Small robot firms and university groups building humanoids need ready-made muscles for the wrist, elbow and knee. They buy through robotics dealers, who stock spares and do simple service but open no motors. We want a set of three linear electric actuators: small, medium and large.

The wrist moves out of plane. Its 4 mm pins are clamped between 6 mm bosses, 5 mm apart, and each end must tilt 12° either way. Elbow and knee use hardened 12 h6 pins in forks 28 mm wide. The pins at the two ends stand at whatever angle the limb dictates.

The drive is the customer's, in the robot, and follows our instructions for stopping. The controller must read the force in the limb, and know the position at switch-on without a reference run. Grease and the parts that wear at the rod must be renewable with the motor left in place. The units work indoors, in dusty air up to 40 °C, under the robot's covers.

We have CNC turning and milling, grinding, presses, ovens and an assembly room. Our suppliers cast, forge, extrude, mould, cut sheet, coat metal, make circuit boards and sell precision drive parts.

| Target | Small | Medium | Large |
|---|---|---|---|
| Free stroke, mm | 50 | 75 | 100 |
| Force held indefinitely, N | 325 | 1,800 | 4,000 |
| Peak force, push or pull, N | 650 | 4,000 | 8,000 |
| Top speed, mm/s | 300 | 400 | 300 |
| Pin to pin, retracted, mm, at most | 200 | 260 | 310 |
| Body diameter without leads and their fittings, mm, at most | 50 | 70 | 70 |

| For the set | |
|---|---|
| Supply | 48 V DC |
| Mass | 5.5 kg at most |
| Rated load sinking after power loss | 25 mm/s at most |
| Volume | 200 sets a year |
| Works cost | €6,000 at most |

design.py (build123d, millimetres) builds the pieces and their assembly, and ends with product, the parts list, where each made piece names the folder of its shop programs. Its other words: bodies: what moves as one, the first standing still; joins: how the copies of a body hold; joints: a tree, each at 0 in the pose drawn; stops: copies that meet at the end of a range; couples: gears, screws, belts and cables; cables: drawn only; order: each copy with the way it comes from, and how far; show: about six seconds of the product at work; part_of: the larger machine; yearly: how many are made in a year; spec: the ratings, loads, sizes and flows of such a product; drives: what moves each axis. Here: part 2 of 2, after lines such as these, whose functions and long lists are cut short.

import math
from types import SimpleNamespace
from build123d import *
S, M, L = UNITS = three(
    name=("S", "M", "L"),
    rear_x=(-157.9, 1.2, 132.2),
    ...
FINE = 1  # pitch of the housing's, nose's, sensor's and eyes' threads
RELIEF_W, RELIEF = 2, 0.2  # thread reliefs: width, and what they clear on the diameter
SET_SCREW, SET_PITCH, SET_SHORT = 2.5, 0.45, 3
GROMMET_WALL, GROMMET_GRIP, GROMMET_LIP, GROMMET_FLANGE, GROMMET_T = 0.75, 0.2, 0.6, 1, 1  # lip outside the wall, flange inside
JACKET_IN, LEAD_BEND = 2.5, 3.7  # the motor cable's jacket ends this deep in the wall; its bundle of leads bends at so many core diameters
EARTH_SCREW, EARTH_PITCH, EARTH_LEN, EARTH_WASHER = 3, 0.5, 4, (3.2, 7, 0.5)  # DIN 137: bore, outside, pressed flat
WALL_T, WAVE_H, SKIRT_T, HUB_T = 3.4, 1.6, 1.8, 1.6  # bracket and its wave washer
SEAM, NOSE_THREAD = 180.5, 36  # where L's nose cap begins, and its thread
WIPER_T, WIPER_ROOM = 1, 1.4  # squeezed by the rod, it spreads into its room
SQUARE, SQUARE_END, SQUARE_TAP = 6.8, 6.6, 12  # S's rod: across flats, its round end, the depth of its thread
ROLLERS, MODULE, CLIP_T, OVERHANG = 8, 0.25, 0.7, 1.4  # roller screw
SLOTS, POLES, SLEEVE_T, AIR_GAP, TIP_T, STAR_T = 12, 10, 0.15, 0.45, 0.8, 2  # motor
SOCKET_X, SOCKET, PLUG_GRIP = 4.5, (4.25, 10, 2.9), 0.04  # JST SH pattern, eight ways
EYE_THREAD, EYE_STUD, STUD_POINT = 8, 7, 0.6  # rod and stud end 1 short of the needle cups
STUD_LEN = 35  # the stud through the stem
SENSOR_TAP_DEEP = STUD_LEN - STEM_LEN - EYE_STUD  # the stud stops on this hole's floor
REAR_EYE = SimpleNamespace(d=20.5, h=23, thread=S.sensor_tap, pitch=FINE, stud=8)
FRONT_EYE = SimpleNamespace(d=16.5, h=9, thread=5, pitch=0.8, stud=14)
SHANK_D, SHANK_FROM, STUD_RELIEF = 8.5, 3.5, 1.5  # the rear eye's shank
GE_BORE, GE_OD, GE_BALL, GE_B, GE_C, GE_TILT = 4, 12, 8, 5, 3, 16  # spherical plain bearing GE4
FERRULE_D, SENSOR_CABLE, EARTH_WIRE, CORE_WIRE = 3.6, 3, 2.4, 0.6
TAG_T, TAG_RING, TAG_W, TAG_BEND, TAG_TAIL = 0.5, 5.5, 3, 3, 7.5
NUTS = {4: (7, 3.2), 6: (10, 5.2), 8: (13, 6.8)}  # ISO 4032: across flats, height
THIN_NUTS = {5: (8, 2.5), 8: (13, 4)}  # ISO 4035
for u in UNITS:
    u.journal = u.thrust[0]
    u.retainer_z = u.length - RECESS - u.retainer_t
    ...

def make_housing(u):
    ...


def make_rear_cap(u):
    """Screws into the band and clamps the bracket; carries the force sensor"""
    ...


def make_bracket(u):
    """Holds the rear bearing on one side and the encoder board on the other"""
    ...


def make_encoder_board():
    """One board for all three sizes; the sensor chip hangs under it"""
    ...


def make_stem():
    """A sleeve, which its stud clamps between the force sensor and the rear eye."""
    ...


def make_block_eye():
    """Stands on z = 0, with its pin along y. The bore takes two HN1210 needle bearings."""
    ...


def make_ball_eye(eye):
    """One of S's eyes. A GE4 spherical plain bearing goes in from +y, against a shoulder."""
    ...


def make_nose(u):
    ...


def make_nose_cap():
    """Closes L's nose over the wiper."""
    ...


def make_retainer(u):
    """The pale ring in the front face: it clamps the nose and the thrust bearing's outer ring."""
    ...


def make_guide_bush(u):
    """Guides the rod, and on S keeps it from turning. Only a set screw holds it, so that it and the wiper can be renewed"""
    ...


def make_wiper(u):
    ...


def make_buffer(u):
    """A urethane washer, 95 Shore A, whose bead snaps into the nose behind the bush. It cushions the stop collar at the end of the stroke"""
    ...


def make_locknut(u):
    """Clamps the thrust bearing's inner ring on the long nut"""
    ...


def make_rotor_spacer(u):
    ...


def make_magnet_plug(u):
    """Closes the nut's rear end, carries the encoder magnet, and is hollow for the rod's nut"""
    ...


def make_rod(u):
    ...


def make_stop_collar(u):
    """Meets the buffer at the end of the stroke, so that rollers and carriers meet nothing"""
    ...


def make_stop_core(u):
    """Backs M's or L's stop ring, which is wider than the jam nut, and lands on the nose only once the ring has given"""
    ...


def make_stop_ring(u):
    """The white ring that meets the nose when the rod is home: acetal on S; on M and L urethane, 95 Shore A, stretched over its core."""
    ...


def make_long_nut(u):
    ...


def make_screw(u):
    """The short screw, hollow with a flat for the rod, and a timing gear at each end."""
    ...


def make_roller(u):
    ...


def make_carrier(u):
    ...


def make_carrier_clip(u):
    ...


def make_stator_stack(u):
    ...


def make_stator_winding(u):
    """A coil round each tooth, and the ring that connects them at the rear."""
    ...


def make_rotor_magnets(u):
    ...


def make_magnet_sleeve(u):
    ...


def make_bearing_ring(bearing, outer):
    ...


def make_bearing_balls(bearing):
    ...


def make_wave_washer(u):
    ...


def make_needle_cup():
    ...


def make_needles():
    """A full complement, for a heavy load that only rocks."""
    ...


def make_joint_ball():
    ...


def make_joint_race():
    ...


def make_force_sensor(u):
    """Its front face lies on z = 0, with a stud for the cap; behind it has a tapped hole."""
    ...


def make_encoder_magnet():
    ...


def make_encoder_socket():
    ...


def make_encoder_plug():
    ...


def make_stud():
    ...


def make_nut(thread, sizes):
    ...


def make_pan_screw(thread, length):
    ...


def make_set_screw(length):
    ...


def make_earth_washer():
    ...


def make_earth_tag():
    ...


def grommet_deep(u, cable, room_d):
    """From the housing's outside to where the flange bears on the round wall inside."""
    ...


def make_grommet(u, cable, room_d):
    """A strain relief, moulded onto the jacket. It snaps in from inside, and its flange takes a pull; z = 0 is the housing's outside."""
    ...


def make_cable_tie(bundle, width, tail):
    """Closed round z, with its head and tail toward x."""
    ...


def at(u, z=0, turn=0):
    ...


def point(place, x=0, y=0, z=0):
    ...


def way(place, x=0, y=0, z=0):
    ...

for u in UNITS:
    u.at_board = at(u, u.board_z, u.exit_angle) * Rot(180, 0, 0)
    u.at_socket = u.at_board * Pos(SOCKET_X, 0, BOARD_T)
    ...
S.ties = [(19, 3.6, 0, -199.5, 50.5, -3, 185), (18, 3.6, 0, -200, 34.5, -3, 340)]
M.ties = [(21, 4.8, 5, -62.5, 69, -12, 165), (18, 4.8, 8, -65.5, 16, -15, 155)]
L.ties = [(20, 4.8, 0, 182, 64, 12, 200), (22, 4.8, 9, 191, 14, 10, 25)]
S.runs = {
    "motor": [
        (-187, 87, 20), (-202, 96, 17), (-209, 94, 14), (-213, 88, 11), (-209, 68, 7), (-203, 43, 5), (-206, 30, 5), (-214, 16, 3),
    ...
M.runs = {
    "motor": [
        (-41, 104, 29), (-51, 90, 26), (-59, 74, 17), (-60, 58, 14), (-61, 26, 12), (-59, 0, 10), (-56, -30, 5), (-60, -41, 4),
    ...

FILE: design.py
L.runs = {
    "motor": [
        (166, 113, 10), (171, 100, 4), (178, 76, 4), (180, 60, 5), (183, 45, 7), (186, 31, 7), (186, 17, 8), (185, -3, 4),
        (190, -16, 4), (195, -18, 5), (202, -15, 5), (206, -6, 6), (206, 3, 10), (197, 16, 12), (190, 39, 13), (187, 56, 10),
        (188, 78, 8), (188, 104, 5), (188, 128, 4), (185, 138, 9), (181, 141, 17), (176, 137, 26), (172, 126, 32), (171, 112, 32),
        (175, 89, 26), (180, 66, 17), (185, 40, 19), (190, 23, 20), (196, 1, 19),
    ],
    "encoder": [
        (168, 126, 12), (176, 110, 11), (177, 90, 11), (175, 68, 11), (178, 48, 12), (183, 33, 12), (188, 22, 13), (190, 0, 11),
        (193, -11, 12), (199, -15, 11), (207, -13, 9), (211, -8, 6), (210, -1, 3), (205, 5, 4), (194, 11, 7), (187, 25, 3),
        (184, 37, 2), (186, 51, 3), (185, 69, 4), (192, 90, 3), (196, 116, 3), (196, 127, 7), (194, 129, 12), (191, 127, 19),
        (189, 118, 23), (186, 92, 21), (187, 65, 16), (192, 43, 17), (196, 21, 18), (203, 7, 17), (220, -15, 13),
    ],
    "sensor": [
        (168, 149, 6), (172, 136, 2), (176, 112, 3), (180, 85, 9), (180, 65, 12), (183, 41, 13), (183, 27, 15), (181, 5, 13),
        (183, -11, 12), (192, -26, 11), (201, -29, 10), (212, -25, 9), (218, -15, 8), (217, -1, 6), (208, 8, 6), (197, 15, 7),
        (192, 30, 7), (192, 48, 10), (189, 70, 14), (188, 96, 13), (187, 124, 14),
    ],
    "earth": [
        (169, 93, 11), (176, 80, 10), (184, 64, 12), (189, 41, 18), (188, 26, 16), (187, 10, 13), (191, -2, 7), (195, -4, 4),
        (200, -2, 2), (203, 4, 2), (201, 9, 3), (196, 12, 4), (191, 14, 3), (185, 18, 4), (181, 31, 6), (179, 48, 9),
        (182, 60, 9), (183, 78, 10), (189, 104, 10), (190, 121, 12), (187, 132, 21), (184, 132, 26), (179, 127, 32), (172, 111, 39),
        (171, 95, 34), (173, 74, 23), (177, 56, 15), (181, 34, 17), (186, 13, 20), (186, -15, 18),
    ],
}
# Sleeves over the leads: lead, its first point under the sleeve, how many points, diameter, finish
SHRUNK = "black plastic"
S.sleeves = [("sensor", 0, 2, 3.3, "bright steel"), ("motor", -3, 2, 5.7, SHRUNK), ("sensor", -2, 2, 4, SHRUNK)]
M.sleeves = [("motor", 1, 3, 7.5, SHRUNK), ("earth", 0, 3, 3.2, SHRUNK), ("encoder", -2, 2, 4.6, SHRUNK), ("sensor", -2, 2, 4.4, SHRUNK)]
L.sleeves = [("motor", 21, 5, 10, SHRUNK)]
ENCODER_CORES = ("grey", "white", "yellow", "green", "blue", "black", "red", "orange")
BARE_CORES = [  # L's motor cable ends in its three cores, with shrink sleeves over their ends
    ("red plastic", [(198, -2, 19), (200, -17, 19), (203, -31, 18), (207, -46, 16)]),
    ("blue plastic", [(201, -2, 18), (204, -17, 18), (208, -31, 17), (212, -44, 16)]),
    ("black plastic", [(195, -3, 18), (196, -20, 17), (194, -43, 14), (191, -68, 12)]),
]


def tie_place(u, k):
    bundle, width, tail, x, y, heading, head = u.ties[k]
    return Pos(x, y, bundle / 2 + width / 4) * Rot(0, 0, heading) * Rot(90, 0, 0) * Rot(0, 0, head)


def copies(places, piece):
    return [place * piece for place in places]


if __name__ == "__main__":
    assembly = Compound(children=[
        at(S) * make_housing(S),  # Housing S-1
        at(S) * make_rear_cap(S),  # Rear cap S-1
        at(S) * make_bracket(S),  # Bracket S-1
        at(S) * make_nose(S),  # Nose S-1
        at(S, S.retainer_z) * make_retainer(S),  # Retainer ring S-1
        at(S, S.bush_z) * make_guide_bush(S),  # Guide bush S-1
        at(S, S.lip_z - WIPER_T) * make_wiper(S),  # Wiper S-1
        at(S, S.buffer_z) * make_buffer(S),  # Buffer S-1
        at(S, S.stack_z) * make_stator_stack(S),  # Stator stack S-1
        at(S, S.stack_z) * make_stator_winding(S),  # Stator winding S-1
        at(S, S.stack_z) * make_rotor_magnets(S),  # Rotor magnets S-1
        at(S, S.stack_z) * make_magnet_sleeve(S),  # Magnet sleeve S-1
        at(S) * make_long_nut(S),  # Long nut S-1
        at(S, S.screw_mid) * make_screw(S),  # Screw S-1
        *copies(S.at_rollers, make_roller(S)),  # Roller S
        *copies(S.at_carriers, make_carrier(S)),  # Carrier S
        *copies(S.at_clips, make_carrier_clip(S)),  # Carrier clip S
        at(S, S.thrust_z) * make_bearing_ring(S.thrust, outer=True),  # Thrust bearing outer S-1
        at(S, S.thrust_z) * make_bearing_ring(S.thrust, outer=False),  # Thrust bearing inner S-1
        at(S, S.thrust_z) * make_bearing_balls(S.thrust),  # Thrust bearing balls S-1
        at(S, S.nut_z) * make_bearing_ring(S.steady, outer=True),  # Rear bearing outer S-1
        at(S, S.nut_z) * make_bearing_ring(S.steady, outer=False),  # Rear bearing inner S-1
        at(S, S.nut_z) * make_bearing_balls(S.steady),  # Rear bearing balls S-1
        at(S, S.nut_z - WAVE_H) * make_wave_washer(S),  # Wave washer S-1
        at(S, S.flange_z) * make_locknut(S),  # Locknut S-1
        at(S) * make_rotor_spacer(S),  # Rotor spacer S-1
        at(S) * make_magnet_plug(S),  # Magnet plug S-1
        at(S, S.shoulder_z) * make_rod(S),  # Rod S-1
        at(S, S.shoulder_z - S.stop_t) * make_stop_collar(S),  # Stop collar S-1
        at(S, S.ring_z) * make_stop_ring(S),  # Stop ring S-1
        S.at_bush_screw * make_set_screw(S.bush_screw),  # Bush screw S-1
        S.at_motor_exit * make_grommet(S, S.motor_cable, S.room_d),  # Motor grommet S-1
        S.at_encoder_exit * make_grommet(S, S.encoder_cable, S.bracket_d),  # Encoder grommet S-1
        at(S, 0, S.ferrule_angle) * make_force_sensor(S),  # Force sensor S-1
        S.at_eyes[0] * make_ball_eye(REAR_EYE),  # Rear eye S-1
        S.at_eyes[1] * make_ball_eye(FRONT_EYE),  # Front eye S-1
        *copies(S.at_balls, make_joint_race()),  # Joint race S
        *copies(S.at_balls, make_joint_ball()),  # Joint ball S
        *copies(S.at_jam_nuts, make_nut(FRONT_EYE.thread, THIN_NUTS)),  # Jam nut S
        S.at_rod_nut * make_nut(S.spigot_thread, NUTS),  # Rod nut S-1

        at(M) * make_housing(M),  # Housing M-1
        at(M) * make_bracket(M),  # Bracket M-1
        at(M) * make_nose(M),  # Nose M-1
        at(M, M.retainer_z) * make_retainer(M),  # Retainer ring M-1
        at(M, M.bush_z) * make_guide_bush(M),  # Guide bush M-1
        at(M, M.lip_z - WIPER_T) * make_wiper(M),  # Wiper M-1
        at(M, M.buffer_z) * make_buffer(M),  # Buffer M-1
        at(M, M.stack_z) * make_stator_stack(M),  # Stator stack M-1
        at(M, M.stack_z) * make_stator_winding(M),  # Stator winding M-1
        at(M, M.stack_z) * make_rotor_magnets(M),  # Rotor magnets M-1
        at(M, M.stack_z) * make_magnet_sleeve(M),  # Magnet sleeve M-1
        at(M) * make_long_nut(M),  # Long nut M-1
        at(M, M.screw_mid) * make_screw(M),  # Screw M-1
        *copies(M.at_rollers, make_roller(M)),  # Roller M
        *copies(M.at_carriers, make_carrier(M)),  # Carrier M
        *copies(M.at_clips, make_carrier_clip(M)),  # Carrier clip M
        at(M, M.thrust_z) * make_bearing_ring(M.thrust, outer=True),  # Thrust bearing outer M-1
        at(M, M.thrust_z) * make_bearing_ring(M.thrust, outer=False),  # Thrust bearing inner M-1
        at(M, M.thrust_z) * make_bearing_balls(M.thrust),  # Thrust bearing balls M-1
        at(M, M.nut_z) * make_bearing_ring(M.steady, outer=True),  # Rear bearing outer M-1
        at(M, M.nut_z) * make_bearing_ring(M.steady, outer=False),  # Rear bearing inner M-1
        at(M, M.nut_z) * make_bearing_balls(M.steady),  # Rear bearing balls M-1
        at(M, M.nut_z - WAVE_H) * make_wave_washer(M),  # Wave washer M-1
        at(M, M.flange_z) * make_locknut(M),  # Locknut M-1
        at(M) * make_rotor_spacer(M),  # Rotor spacer M-1
        at(M) * make_magnet_plug(M),  # Magnet plug M-1
        at(M, M.shoulder_z) * make_rod(M),  # Rod M-1
        at(M, M.shoulder_z - M.stop_t) * make_stop_collar(M),  # Stop collar M-1
        at(M, M.ring_z) * make_stop_core(M),  # Stop core M-1
        at(M, M.ring_z) * make_stop_ring(M),  # Stop ring M-1
        M.at_bush_screw * make_set_screw(M.bush_screw),  # Bush screw M-1
        M.at_motor_exit * make_grommet(M, M.motor_cable, M.room_d),  # Motor grommet M-1
        M.at_encoder_exit * make_grommet(M, M.encoder_cable, M.bracket_d),  # Encoder grommet M-1
        M.at_rod_nut * make_nut(M.spigot_thread, NUTS),  # Rod nut M-1

        at(L) * make_housing(L),  # Housing L-1
        at(L) * make_bracket(L),  # Bracket L-1
        at(L) * make_nose(L),  # Nose L-1
        at(L) * make_nose_cap(),  # Nose cap L-1
        at(L, L.retainer_z) * make_retainer(L),  # Retainer ring L-1
        at(L, L.bush_z) * make_guide_bush(L),  # Guide bush L-1
        at(L, L.lip_z - WIPER_T) * make_wiper(L),  # Wiper L-1
        at(L, L.buffer_z) * make_buffer(L),  # Buffer L-1
        at(L, L.stack_z) * make_stator_stack(L),  # Stator stack L-1
        at(L, L.stack_z) * make_stator_winding(L),  # Stator winding L-1
        at(L, L.stack_z) * make_rotor_magnets(L),  # Rotor magnets L-1
        at(L, L.stack_z) * make_magnet_sleeve(L),  # Magnet sleeve L-1
        at(L) * make_long_nut(L),  # Long nut L-1
        at(L, L.screw_mid) * make_screw(L),  # Screw L-1
        *copies(L.at_rollers, make_roller(L)),  # Roller L
        *copies(L.at_carriers, make_carrier(L)),  # Carrier L
        *copies(L.at_clips, make_carrier_clip(L)),  # Carrier clip L
        at(L, L.thrust_z) * make_bearing_ring(L.thrust, outer=True),  # Thrust bearing outer L-1
        at(L, L.thrust_z) * make_bearing_ring(L.thrust, outer=False),  # Thrust bearing inner L-1
        at(L, L.thrust_z) * make_bearing_balls(L.thrust),  # Thrust bearing balls L-1
        at(L, L.nut_z) * make_bearing_ring(L.steady, outer=True),  # Rear bearing outer L-1
        at(L, L.nut_z) * make_bearing_ring(L.steady, outer=False),  # Rear bearing inner L-1
        at(L, L.nut_z) * make_bearing_balls(L.steady),  # Rear bearing balls L-1
        at(L, L.nut_z - WAVE_H) * make_wave_washer(L),  # Wave washer L-1
        at(L, L.flange_z) * make_locknut(L),  # Locknut L-1
        at(L) * make_rotor_spacer(L),  # Rotor spacer L-1
        at(L) * make_magnet_plug(L),  # Magnet plug L-1
        at(L, L.shoulder_z) * make_rod(L),  # Rod L-1
        at(L, L.shoulder_z - L.stop_t) * make_stop_collar(L),  # Stop collar L-1
        at(L, L.ring_z) * make_stop_core(L),  # Stop core L-1
        at(L, L.ring_z) * make_stop_ring(L),  # Stop ring L-1
        L.at_bush_screw * make_set_screw(L.bush_screw),  # Bush screw L-1
        L.at_motor_exit * make_grommet(L, L.motor_cable, L.room_d),  # Motor grommet L-1
        L.at_encoder_exit * make_grommet(L, L.encoder_cable, L.bracket_d),  # Encoder grommet L-1
        L.at_rod_nut * make_nut(L.spigot_thread, NUTS),  # Rod nut L-1

        *copies([at(u) for u in (M, L)], make_rear_cap(M)),  # Rear cap
        *copies([at(u, 0, u.ferrule_angle) for u in (M, L)], make_force_sensor(M)),  # Force sensor
        *copies([M.at_stem, L.at_stem], make_stem()),  # Stem
        *copies([u.at_eyes[0] * Pos(0, 0, EYE_STUD) for u in (M, L)], make_stud()),  # Stud
        *copies(M.at_eyes + L.at_eyes, make_block_eye()),  # Block eye
        *copies(M.at_needles + L.at_needles, make_needle_cup()),  # Needle cup
        *copies(M.at_needles + L.at_needles, make_needles()),  # Needles
        *copies(M.at_jam_nuts + L.at_jam_nuts, make_nut(EYE_THREAD, THIN_NUTS)),  # Jam nut

        *copies([u.at_board for u in UNITS], make_encoder_board()),  # Encoder board
        *copies([u.at_socket for u in UNITS], make_encoder_socket()),  # Encoder socket
        *copies([u.at_socket for u in UNITS], make_encoder_plug()),  # Encoder plug
        *copies([at(u, u.magnet_z) for u in UNITS], make_encoder_magnet()),  # Encoder magnet
        *copies([place for u in UNITS for place in u.at_board_screws], make_pan_screw(2, 4)),  # Board screw
        *copies([place for u in UNITS for place in u.at_set_screws], make_set_screw(SET_SHORT)),  # Set screw
        *copies([u.at_earth for u in UNITS], make_earth_washer()),  # Earth washer
        *copies([u.at_tag for u in UNITS], make_earth_tag()),  # Earth tag
        *copies([u.at_tag * Pos(0, 0, TAG_T) for u in UNITS], make_pan_screw(EARTH_SCREW, EARTH_LEN)),  # Earth screw
        tie_place(S, 0) * make_cable_tie(*S.ties[0][:3]),  # Rear tie S-1
        tie_place(S, 1) * make_cable_tie(*S.ties[1][:3]),  # Front tie S-1
        tie_place(M, 0) * make_cable_tie(*M.ties[0][:3]),  # Rear tie M-1
        tie_place(M, 1) * make_cable_tie(*M.ties[1][:3]),  # Front tie M-1
        tie_place(L, 0) * make_cable_tie(*L.ties[0][:3]),  # Rear tie L-1
        tie_place(L, 1) * make_cable_tie(*L.ties[1][:3]),  # Front tie L-1
    ])


# ---------------------------------------------------------------- The product

pieces, bodies, joins, joints, stops, couples, drives, order = {}, {"housings": []}, [], [], [], [], [], []


def made(name, material, finish, *threads):
    pieces[name] = {"folder": name.lower().replace(" ", "_"), "material": material, "finish": finish, **({"threads": list(threads)} if threads else {})}


def bought(name, sold_as, finish, material=None, grams=None, *threads, **more):
    known = {"material": material, "grams": grams, "threads": list(threads)}
    pieces[name] = {"bought": sold_as, "finish": finish, **{k: v for k, v in known.items() if v}, **more}


def male(d, z0, z1, pitch=FINE):
    return {"male": True, "d": d, "pitch": pitch, "from": [0, 0, z0], "to": [0, 0, z1]}


def female(d, z0, z1, pitch=FINE):
    return {**male(d, z0, z1, pitch), "male": False}


def put(copy_names, direction=None, travel=None):
    step = {"put": [copy_names] if isinstance(copy_names, str) else copy_names}
    return {**step, "from": direction, "travel": travel} if direction else step


def group(name, steps, direction, travel):
    return [{"group": name, "steps": steps}, put("@" + name, direction, travel)]


def moves(*legs):
    """Straight moves, each a direction and a length."""
    return [[round(length * v, 4) for v in direction] for direction, length in legs]


def hinge(name, base, body, place):
    joints.append({"name": name, "type": "hinge", "on": base, "moves": body, "at": point(place), "axis": way(place, z=1)})


BLACK, STEEL, BEARING_STEEL = "black anodised aluminium", "alloy steel 42CrMo4", "bearing steel"
URETHANE = "TPU"  # the grade that hydraulic seals are turned from: H-PU, 95 Shore A, good for 110 C

for u in (S, M):  # M's serve L as well
    size = " S" if u is S else ""
    made("Rear cap" + size, "aluminium 7075-T6", BLACK, male(u.cap_thread, 0, u.cap_t), female(u.sensor_thread, 0, u.cap_t))
    behind = female(u.sensor_tap, -u.sensor_len, SENSOR_TAP_DEEP - u.sensor_len)
    bought("Force sensor" + size, f"in-line push-pull load cell {u.sensor_d} x {u.sensor_len}, {1 if u is S else 10} kN, twist to {1 if u is S else 10} N m, 350 ohm bridge, 5 V, 120 C grade", "bright steel", "stainless steel",
           30 if u is S else 70, male(u.sensor_thread, 0, u.cap_t), behind)
made("Nose cap L", "aluminium 7075-T6", BLACK, female(NOSE_THREAD, SEAM + 0.1, L.lip_z - 2 * RELIEF_W))
made("Stem", STEEL, "chrome")
made("Block eye", STEEL, "chrome", female(EYE_THREAD, 0, EYE_STUD))
made("Rear eye S", STEEL, "chrome", male(REAR_EYE.thread, -STUD_RELIEF, -REAR_EYE.stud, REAR_EYE.pitch))
made("Front eye S", STEEL, "chrome", male(FRONT_EYE.thread, 0, -FRONT_EYE.stud, FRONT_EYE.pitch))
made("Encoder board", "FR4", "green")
bought("Needle cup", "full-complement drawn cup needle bearing HN1210, 12 x 16 x 10", "bright steel", "case-hardened sheet steel", 2.53)
bought("Needles", "full-complement drawn cup needle bearing HN1210, 12 x 16 x 10", "blackened steel", "bearing steel 100Cr6", 3)
bought("Joint race S", "spherical plain bearing GE4C, 4 x 12 x 5, lined", "bright steel", BEARING_STEEL, 1.7)
bought("Joint ball S", "spherical plain bearing GE4C, 4 x 12 x 5, lined", "chrome", BEARING_STEEL, 1.2)
bought("Stud", f"threaded stud DIN 976 M8x1 x {STUD_LEN}, class 10.9", "blackened steel", STEEL, 12, male(EYE_THREAD, 0, -STUD_LEN))
bought("Jam nut S", "ISO4035 M5", "zinc steel")
bought("Jam nut", "ISO4035 M8x1", "zinc steel")
bought("Encoder magnet", "encoder magnet 6 x 2.5, neodymium N35H, 120 C grade, magnetised across", "nickel", "neodymium", 0.5)
bought("Encoder socket", "socket to the JST SH pattern, side entry, 8 ways, 1 A, 105 C grade", "white plastic", "PA9T", 0.1)
bought("Encoder plug", "keyed plug to the JST SH pattern, 8 ways, 1 A, 105 C grade", "white plastic", "PA66", 0.1)
bought("Board screw", "ISO7045 M2x4", "stainless steel")
bought("Set screw", f"ISO4026 M{SET_SCREW}x{SET_SHORT}", "blackened steel")
bought("Earth screw", f"ISO7045 M{EARTH_SCREW}x{EARTH_LEN}", "zinc steel")
bought("Earth washer", f"DIN137 M{EARTH_SCREW}", "zinc steel")
bought("Earth tag", "solder tag M3, tail bent 45 deg", "tinned", "brass, tinned", 0.2)

for index, u in enumerate(UNITS):
    n = u.name
    one = lambda piece, k=1: f"{piece} {n}-{k}"
    shared = lambda piece: one(piece) if u is S else f"{piece}-{index}"  # M and L have the same piece
    each = lambda piece: f"{piece}-{index + 1}"  # all three have
    pair = lambda piece: [f"{piece}-{2 * index + k}" for k in (1, 2)]
    front, rear, far = way(u.place, z=1), way(u.place, z=-1), u.nose_end
    torque = lambda newtons: round((newtons + u.drag) * u.lead / (2000 * math.pi * u.efficiency), 2)
    weight = lambda bore, outside, length, density=7.8: round(math.pi / 4000 * (outside**2 - bore**2) * length * density, 1)

    made(f"Housing {n}", "aluminium 6061-T6", BLACK, female(u.cap_thread, 0, u.cap_t), female(u.retainer_thread, u.retainer_z, u.length))
    made(f"Bracket {n}", "aluminium 6061-T6", "aluminium")
    made(f"Nose {n}", "aluminium 7075-T6", BLACK, *([male(NOSE_THREAD, SEAM + RELIEF_W, u.lip_z)] if u is L else []))
    made(f"Retainer ring {n}", "stainless steel 303", "stainless steel", male(u.retainer_thread, 0, u.retainer_t))
    made(f"Guide bush {n}", "phosphor bronze", "bronze")
    made(f"Buffer {n}", URETHANE, "white plastic")
    made(f"Wiper {n}", "rubber NBR", "black rubber")
    made(f"Stop collar {n}", STEEL, "blackened steel")
    made(f"Locknut {n}", "steel C45", "blackened steel", female(u.journal, 0, u.locknut_t, u.locknut_pitch))
    made(f"Rotor spacer {n}", "aluminium 6061-T6", "aluminium")
    made(f"Magnet plug {n}", "brass C360", "brass")
    tip = female(FRONT_EYE.thread, u.shank + u.tip - SQUARE_TAP, u.shank + u.tip, FRONT_EYE.pitch) if u is S else male(EYE_THREAD, u.shank + 2, u.shank + u.tip)
    made(f"Rod {n}", STEEL, "chrome", male(u.spigot_thread, -u.tail, 1 - u.grip, u.spigot_pitch), tip)
    made(f"Stop ring {n}", "acetal (POM)" if u is S else URETHANE, "white plastic")
    if u is not S:
        made(f"Stop core {n}", STEEL, "zinc steel")

    motor = f"frameless servo motor {u.stator_d} x {u.stack_len}, bore {u.nut_d}, 48 V, {torque(u.rated)} N m rated, {torque(u.peak)} N m peak, {u.speed * 60 // u.lead} rpm, with thermistor"
    bought(f"Stator stack {n}", motor, "steel", "laminated silicon steel", weight(u.stator_bore, u.stator_d, u.stack_len, 4.6))
    bought(f"Stator winding {n}", motor, "copper", "copper, potted", weight(u.stator_bore, u.stator_d, u.stack_len + 2 * u.coil_end, 1.8))
    bought(f"Rotor magnets {n}", motor, "nickel", "neodymium", weight(u.nut_d, u.rotor_d - 2 * SLEEVE_T, u.stack_len, 7))
    bought(f"Magnet sleeve {n}", motor, "stainless steel", "stainless steel", weight(u.rotor_d - 2 * SLEEVE_T, u.rotor_d, u.stack_len))
    screw = f"inverted planetary roller screw {u.screw_d} x {u.lead}, stroke {u.stroke}, {(4, 14, 22)[index]} kN, nut counterbored {u.plug_seat} behind its thread"
    bought(f"Long nut {n}", screw, "ground steel", "case-hardened steel", weight(u.nut_bore, u.nut_d, u.nut_end - u.nut_z), male(u.journal, u.flange_z - 0.5, u.nut_end, u.locknut_pitch))
    bought(f"Screw {n}", screw, "ground steel", BEARING_STEEL, weight(u.spigot_d, u.screw_d, u.head_len))
    bought(f"Roller {n}", screw, "bright steel", BEARING_STEEL, weight(0, u.roller_d, u.roller_len))
    bought(f"Carrier {n}", screw, "bronze", "bronze", weight(u.carrier_bore, u.carrier_d, u.carrier_t))
    bought(f"Carrier clip {n}", screw, "blackened steel", "spring steel", weight(u.carrier_bore, 1.3 * u.carrier_bore, CLIP_T))
    for piece, kind, (bore, outside, width) in (("Thrust", u.thrust_name, u.thrust), ("Rear", f"deep-groove ball bearing {u.steady_name}", u.steady)):
        for part, share, finish in (("outer", 0.33, "ground steel"), ("inner", 0.23, "ground steel"), ("balls", 0.12, "bright steel")):
            bought(f"{piece} bearing {part} {n}", f"{kind}, {bore} x {outside} x {width}", finish, BEARING_STEEL, weight(bore, outside, width, 7.8 * share))
    bought(f"Wave washer {n}", f"wave spring washer for bearing {u.steady_name}, free height 2.6, {(25, 50, 60)[index]} N", "bright steel", "spring steel", weight(0.87 * u.steady[1], u.steady[1], u.wave_t), flexible=True)
    bought(f"Rod nut {n}", f"ISO4032 M{u.spigot_thread}" + ("x1" if u is L else ""), "zinc steel")
    bought(f"Bush screw {n}", f"ISO4026 M{SET_SCREW}x{u.bush_screw}", "blackened steel")
    for piece, size in (("Motor", u.motor_cable), ("Encoder", u.encoder_cable)):
        bought(f"{piece} grommet {n}", f"flanged strain relief grommet, moulded onto a {size} mm cable", "black rubber", "silicone", weight(size, size + 2, 6, 1.2))
    for piece, tie in zip(("Rear tie", "Front tie"), u.ties):
        bought(f"{piece} {n}", f"cable tie {tie[1]} x 200, nylon", "natural white nylon", "pa66", 0.8)

    # What moves as one
    rollers, carriers, clips = [one("Roller", k + 1) for k in range(ROLLERS)], [one("Carrier", k) for k in (1, 2)], [one("Carrier clip", k) for k in (1, 2)]
    rod, nut, cage = f"rod {n}", f"nut {n}", f"carrier {n}"
    bodies[nut] = [*map(one, ("Long nut", "Rotor magnets", "Magnet sleeve", "Thrust bearing inner", "Rear bearing inner", "Locknut", "Rotor spacer", "Magnet plug")), each("Encoder magnet")]
    bodies[rod] = [*map(one, ("Rod", "Stop collar", "Screw", "Rod nut", "Stop ring")), *clips, shared("Jam nut")]
    bodies[cage] = carriers
    u.slide, travel = f"stroke {n}" + ("" if u is S else ".slide"), [-u.out, u.stroke - u.out]
    kind = {"type": "slide", "range": travel} if u is S else {"type": "turn-slide", "range": {"slide": travel}}
    joints.append({"name": f"stroke {n}", "on": "housings", "moves": rod, "at": point(at(u, u.bush_z + u.bush_len / 2)), "axis": front, **kind})
    stops += [{"joint": u.slide, "at": travel[0], "between": [one("Stop ring"), one("Nose cap" if u is L else "Nose")]},
              {"joint": u.slide, "at": travel[1], "between": [one("Stop collar"), one("Buffer")]}]
    # The rated force can be held for good: some 16, 31 and 40 W in the windings warm the housings by 60 to 65 K
    drives.append({"joint": u.slide, "by": [one("Stator stack"), one("Rotor magnets")], "rated": u.rated, "peak": u.peak, "speed": u.speed, "brake": False})

    # The rollers roll on the standing screw, so their carrier follows the nut at a planetary gear's ratio.
    follow = (u.screw_d + 2 * u.roller_d) / (4 * u.orbit_r)
    hinge(nut, "housings", nut, at(u, u.thrust_z + u.thrust[2] / 2))
    for piece, z in (("Thrust", u.thrust_z + u.thrust[2] / 2), ("Rear", u.nut_z + u.steady[2] / 2)):
        name = f"{piece.lower()} balls {n}"
        bodies[name] = [one(f"{piece} bearing balls")]
        hinge(name, "housings", name, at(u, z))
    hinge(cage, rod, cage, at(u, u.screw_mid))
    couples += [{"follows": cage, "drive": u.slide, "ratio": -360 / u.lead * follow, "between": [carriers[0], one("Screw")], "unit": True},
                {"follows": nut, "drive": cage, "ratio": 1 / follow, "between": [one("Long nut"), carriers[0]], "unit": True}]
    for k, roller in enumerate(rollers):
        name = f"roller {n}{k + 1}"
        bodies[name] = [roller]
        hinge(name, cage, name, u.at_rollers[k])
        couples.append({"follows": name, "drive": cage, "ratio": u.screw_d / u.roller_d, "between": [roller, carriers[0]], "unit": True})

    joins += [
        [one("Stator stack"), one("Housing"), "glue"],  # epoxy for 180 C on the bare, primed seat, cured upright at 120 C, so that the housing shrinks onto it
        [one("Rotor magnets"), one("Long nut"), "glue"], [one("Buffer"), one("Nose"), "snap"],
        [one("Magnet plug"), one("Long nut"), "glue"], [each("Encoder magnet"), one("Magnet plug"), "glue"], [each("Encoder socket"), each("Encoder board"), "solder"],
        [one("Rear bearing inner"), one("Long nut"), "press"],  # the nut's journal is ground k5 and drawn at its nominal size
        [each("Encoder plug"), each("Encoder socket"), "press"],  # it is held by its contacts and two small ribs
    ]
    joins += [[one(f"{piece} grommet"), one("Housing"), "snap"] for piece in ("Motor", "Encoder")]
    # Threadlocker, of a strength that hand tools undo. The rods' nuts get 2, 9 and 20 N m, and so more preload than the peak force.
    locked = [
        (one("Rod nut"), one("Rod")), (one("Locknut"), one("Long nut")), (one("Retainer ring"), one("Housing")), (shared("Rear cap"), one("Housing")),
        (shared("Force sensor"), shared("Rear cap")), (one("Rear eye") if u is S else shared("Stud"), shared("Force sensor")), (one("Bush screw"), one("Nose")),
        *((screw, one("Housing")) for screw in pair("Set screw")), *((screw, one("Bracket")) for screw in pair("Board screw")),
        *([(one("Nose cap"), one("Nose"))] if u is L else []),
    ]
    if u is not S:  # The eyes are drawn up hard, M's to 10 N m and L's to 20, four and six times the screw's peak torque; a collet holds the rod
        # The force sensor gets the same torque in the cap, by its front hole, and is held by its rear hole for the eye: neither twists its flexure
        locked += [(f"Block eye-{2 * index - 1}", shared("Stud")), (f"Block eye-{2 * index}", one("Rod")), (shared("Jam nut"), one("Rod"))]
    joins += [[*thread, "glue"] for thread in locked]

    # Order of assembly
    bearing = lambda piece: [one(f"{piece} bearing {part}") for part in ("outer", "inner", "balls")]
    outward = lambda place: way(place, z=1)
    order += [put(one("Housing"), [0, 0, 1], 80), put([one("Stator stack"), one("Stator winding")], rear, far)]
    # Each cable's loose end is threaded out through the wall, and its grommet pulled home behind it
    order += [{"put": [one(f"{piece} grommet")], "path": moves((way(u.at_motor_exit, z=-1), 9), (rear, 40))} for piece in ("Motor", "Encoder")]
    # The rotor slides in on a brass mandrel that stands in the bracket's seat, and so stays off the stator's teeth
    order += group(f"rotor {n}", [
        put(one("Long nut")), put(bearing("Thrust"), front, 50), put(one("Locknut"), front, 30), put([one("Rotor magnets"), one("Magnet sleeve")], rear, far),
    ], front, far)
    # The nut's mouth stands on the press's table, so that no force passes through the thrust bearing
    order += [put(one("Rotor spacer"), rear, 50), put(bearing("Rear"), rear, 40)]
    order += group(f"plug {n}", [put(one("Magnet plug")), put(each("Encoder magnet"), rear, 10)], rear, 40)
    # The screw, its rollers in their transport sleeve, is fitted to the rod in the open, greased, and run into the nut.
    order += group(f"spindle {n}", [
        put(one("Rod")), put(one("Stop collar"), rear, 60), put([one("Screw"), *rollers, *carriers, *clips], rear, 60), put(one("Rod nut"), rear, 10),
    ], front, far)
    bush = [put(one("Guide bush"), rear, 50), put(one("Bush screw"), outward(u.at_bush_screw), 20), put(one("Buffer"), rear, 40)]
    inside = [*bush, put(one("Wiper"), front, 10), put(one("Nose cap"), front, 20)] if u is L else [put(one("Wiper"), rear, 50), *bush]
    order += group(f"nose {n}", [put(one("Nose")), *inside], front, 100)
    order += [put(pair("Set screw")[1], outward(u.at_set_screws[1]), 10), put(one("Retainer ring"), front, 100)]
    board = group(f"board {n}", [put(each("Encoder board")), put(each("Encoder socket"), rear, 10)], rear, 15)
    order += group(f"bracket {n}", [put(one("Bracket")), put(one("Wave washer"), front, 15), *board, put(pair("Board screw"), rear, 15)], rear, 40)
    order.append({"put": [each("Encoder plug")], "path": moves((way(u.at_socket, x=1), 3.5), (rear, 20))})
    order += [put(pair("Set screw")[0], outward(u.at_set_screws[0]), 10), put(shared("Rear cap"), rear, 20), put(shared("Force sensor"), rear, 20)]

    # The eyes
    if u is S:
        bodies[rod] += [one("Jam nut", 2), one("Front eye"), one("Joint race", 2)]
        order += [put(one("Stop ring"), front, 20), put(one("Jam nut"), front, 10), put(one("Jam nut", 2), front, 10)]
        for k, (end, base, side) in enumerate((("rear", "housings", rear), ("front", rod, front))):
            name, eye, race, ball, place = f"{end} ball S", one(f"{end.title()} eye"), one("Joint race", k + 1), one("Joint ball", k + 1), u.at_balls[k]
            bodies[name] = [ball]
            joints.append({"name": name, "type": "ball", "on": base, "moves": name, "at": point(place), "axis": outward(place), "range": [-GE_TILT, GE_TILT]})
            joins.append([race, eye, "glue"])
            order += group(f"{end} eye S", [put(eye), put([race, ball], outward(place), 10)], side, 25)
    else:
        bodies[rod] += [one("Stop core"), f"Block eye-{2 * index}"]
        order += [put(shared("Stud"), rear, 15), put(shared("Stem"), rear, 35)]
        joins.append([one("Stop ring"), one("Stop core"), "snap"])
        order += [*group(f"stop {n}", [put(one("Stop core")), put(one("Stop ring"), rear, 10)], front, 20), put(shared("Jam nut"), front, 20)]
        for e, (end, base, side) in enumerate((("rear", "housings", rear), ("front", rod, front))):
            eye = f"Block eye-{2 * index - 1 + e}"
            steps = [put(eye)]
            for k in (1, 2):
                cup, needles = (f"{piece}-{4 * index - 4 + 2 * e + k}" for piece in ("Needle cup", "Needles"))
                place, name = u.at_needles[2 * e + k - 1], f"{end} pivot {n}{k}"
                bodies[base].append(cup)
                bodies[name] = [needles]
                hinge(name, base, name, place)
                joins.append([cup, eye, "press"])
                steps.append(put([cup, needles], outward(place), 15))
            order += group(f"{end} eye {n}", steps, side, 15)
    order += [put(each(piece), outward(u.at_earth), 10) for piece in ("Earth washer", "Earth tag", "Earth screw")]
    order.append({"put": [one("Rear tie"), one("Front tie")], "in_place": "tied"})


def cable(d, finish, points, start=None, end=None):
    """At each point a cable runs halfway between the stretch before and the one after."""
    steps = [(Vector(b) - Vector(a)).normalized() for a, b in zip(points, points[1:])]
    ways = [start or steps[0], *(a + b for a, b in zip(steps, steps[1:])), end or steps[-1]]
    return {"d": d, "finish": finish, "through": [["housings", list(p), [round(v, 3) for v in Vector(w).normalized()]] for p, w in zip(points, ways)]}


def motor_lead(u, d, finish, turn, off):
    """One of the bundle that runs from the jacket's end, round the room before the bracket's hub, to the winding's ring.

    Its length lets the grommet be drawn into its hole; then it is laced and bedded in silicone on the ring, clear of the rotor.
    """
    radius, beside = LEAD_BEND * u.phase_wire, Rot(0, 0, u.lead_bends[0][0] + turn) * Pos(off, 0, 0)
    middle = [u.at_motor_exit * Pos(0, 0, -JACKET_IN) * Rot(0, 180, 0)]  # the grommet is moulded over the start of the first bend; its bore is drawn plain
    for toward, angle in u.lead_bends:
        centre = Rot(0, 0, toward) * Pos(radius, 0, 0)
        middle += [middle[-1] * centre * Rot(0, part * angle, 0) * centre.inverse() for part in (0.5, 1)]
    places = [place * beside for place in middle]
    from_ring = at(u, u.star_z).inverse() * places[-1]
    places.append(places[-1] * Pos(0, 0, -from_ring.position.Z / way(from_ring, z=1)[2]))
    return {"d": d, "finish": finish, "through": [["housings", point(place), way(place, z=1)] for place in places]}


# The servo drive is in the robot. It holds the fuse and the limits of travel, and slows the rod before each buffer.
# There is no brake and no fan. On a stop or a loss of power, contacts in the drive that close without current cut the supply and
#   short the three phases: the rod then halts within some 15 mm, and the rated load sinks at under 20 mm/s onto a buffer.
# 48 V from the drive to each motor, by the motor cable (three phases and the thermistor pair):
#   S 3.5 A rated, 6.5 A peak on 0.35 mm2; M 20 A, 44 A on 1.5 mm2; L 33 A, 67 A on 3.3 mm2 (12 AWG); thin-wall PTFE cores in a silicone jacket.
# 5 V, 25 mA from the drive to each encoder board, and four SPI lines to its encoder input, by the encoder cable and its plug.
# 3.6 V, 0.1 mA from the drive's backup cell to each board's turn counter, and its serial line back, by the same cable:
#   turns and angle together give the rod's place at power-up.
# 5 V, 15 mA from the drive to each force sensor's bridge, and the signal pair to its analogue input, by the sensor lead.
# Earth from the drive to each housing, by the green-yellow wire and its tag.
# The other jackets and the earth wire's insulation are silicone too, because they touch the hot housing.
cables = []
for u in UNITS:
    out, jacket = way(u.at_motor_exit, z=1), "black rubber"
    encoder_end = -grommet_deep(u, u.encoder_cable, u.bracket_d) - GROMMET_T
    tail = u.at_tag * Pos(TAG_BEND, 0, 0) * Rot(0, -45, 0)
    hank = {
        "motor": cable(u.motor_cable, jacket, [point(u.at_motor_exit, z=-JACKET_IN), point(u.at_motor_exit, z=GROMMET_T), *u.runs["motor"]], out),
        "encoder": cable(u.encoder_cable, jacket, [point(u.at_encoder_exit, z=encoder_end), point(u.at_encoder_exit, z=GROMMET_T), *u.runs["encoder"]], out),
        "sensor": cable(SENSOR_CABLE, jacket, [point(u.at_ferrule), *u.runs["sensor"]], way(u.at_ferrule, z=1)),
        "earth": cable(EARTH_WIRE, "#a8c840 plastic", [point(tail, x=TAG_TAIL - 1), *u.runs["earth"]], way(tail, x=1)),
    }
    hank["motor"]["through"][1][2] = out  # the jacket lies straight in its grommet
    cables += hank.values()
    cables += [{"d": d, "finish": finish, "through": hank[lead]["through"][first:][:count]} for lead, first, count, d, finish in u.sleeves]
    for k, colour in enumerate(ENCODER_CORES):  # to the plug, in a bow that lets it be drawn out of its socket
        pin, mouth = k - (len(ENCODER_CORES) - 1) / 2, SOCKET[0] / 2 + 2
        reach = u.hub_d / 2 + 1 - SOCKET_X - mouth  # to where the bracket's notch begins
        bow = [point(u.at_socket, mouth + x * reach, y, SOCKET[2] / 2) for x, y in ((0, pin), (0.5, 0.7 * pin + 0.3 * reach), (1, 0.4 * pin))]
        in_jacket = [point(u.at_encoder_exit * Rot(0, 0, 360 * k / len(ENCODER_CORES)), x=1.4 * CORE_WIRE, z=z) for z in (encoder_end, 0)]
        cables.append(cable(CORE_WIRE, f"{colour} plastic", [*bow, *in_jacket], out, out))
    leads = [(u.phase_wire, colour, 120 * k, 0.58 * u.phase_wire) for k, colour in enumerate(("red", "blue", "black"))]
    leads += [(CORE_WIRE, "white", turn, 0.5 * u.phase_wire + 0.75 * CORE_WIRE) for turn in (-60, 60)]
    cables += [motor_lead(u, d, f"{colour} plastic", turn, off) for d, colour, turn, off in leads]  # three phases and the thermistor pair
for finish, run in BARE_CORES:
    cables += [cable(L.phase_wire, finish, [L.runs["motor"][-1], *run[:2]]), cable(3.8, "black rubber", run[1:])]

product = {
    "name": "Linear joint actuators, set of three sizes",
    "yearly": 200,
    "pieces": pieces,
    "bodies": bodies,
    "joins": joins,
    "joints": joints,
    "stops": stops,
    "couples": couples,
    "drives": drives,
    "cables": cables,
    "order": order,
    "show": [
        {"move": {u.slide: u.stroke - u.out for u in UNITS}, "seconds": 2},
        {"move": {u.slide: -u.out for u in UNITS}, "seconds": 2.5},
        {"move": {u.slide: 0 for u in UNITS}, "seconds": 1.5},
    ],
    "part_of": "humanoid robot",
    "spec": {
        "grams": 4600,
        "volts": 48,
        "loads": [{"joint": u.slide, "newtons": u.peak} for u in UNITS],  # each unit's peak force, also against its stops
    },
}
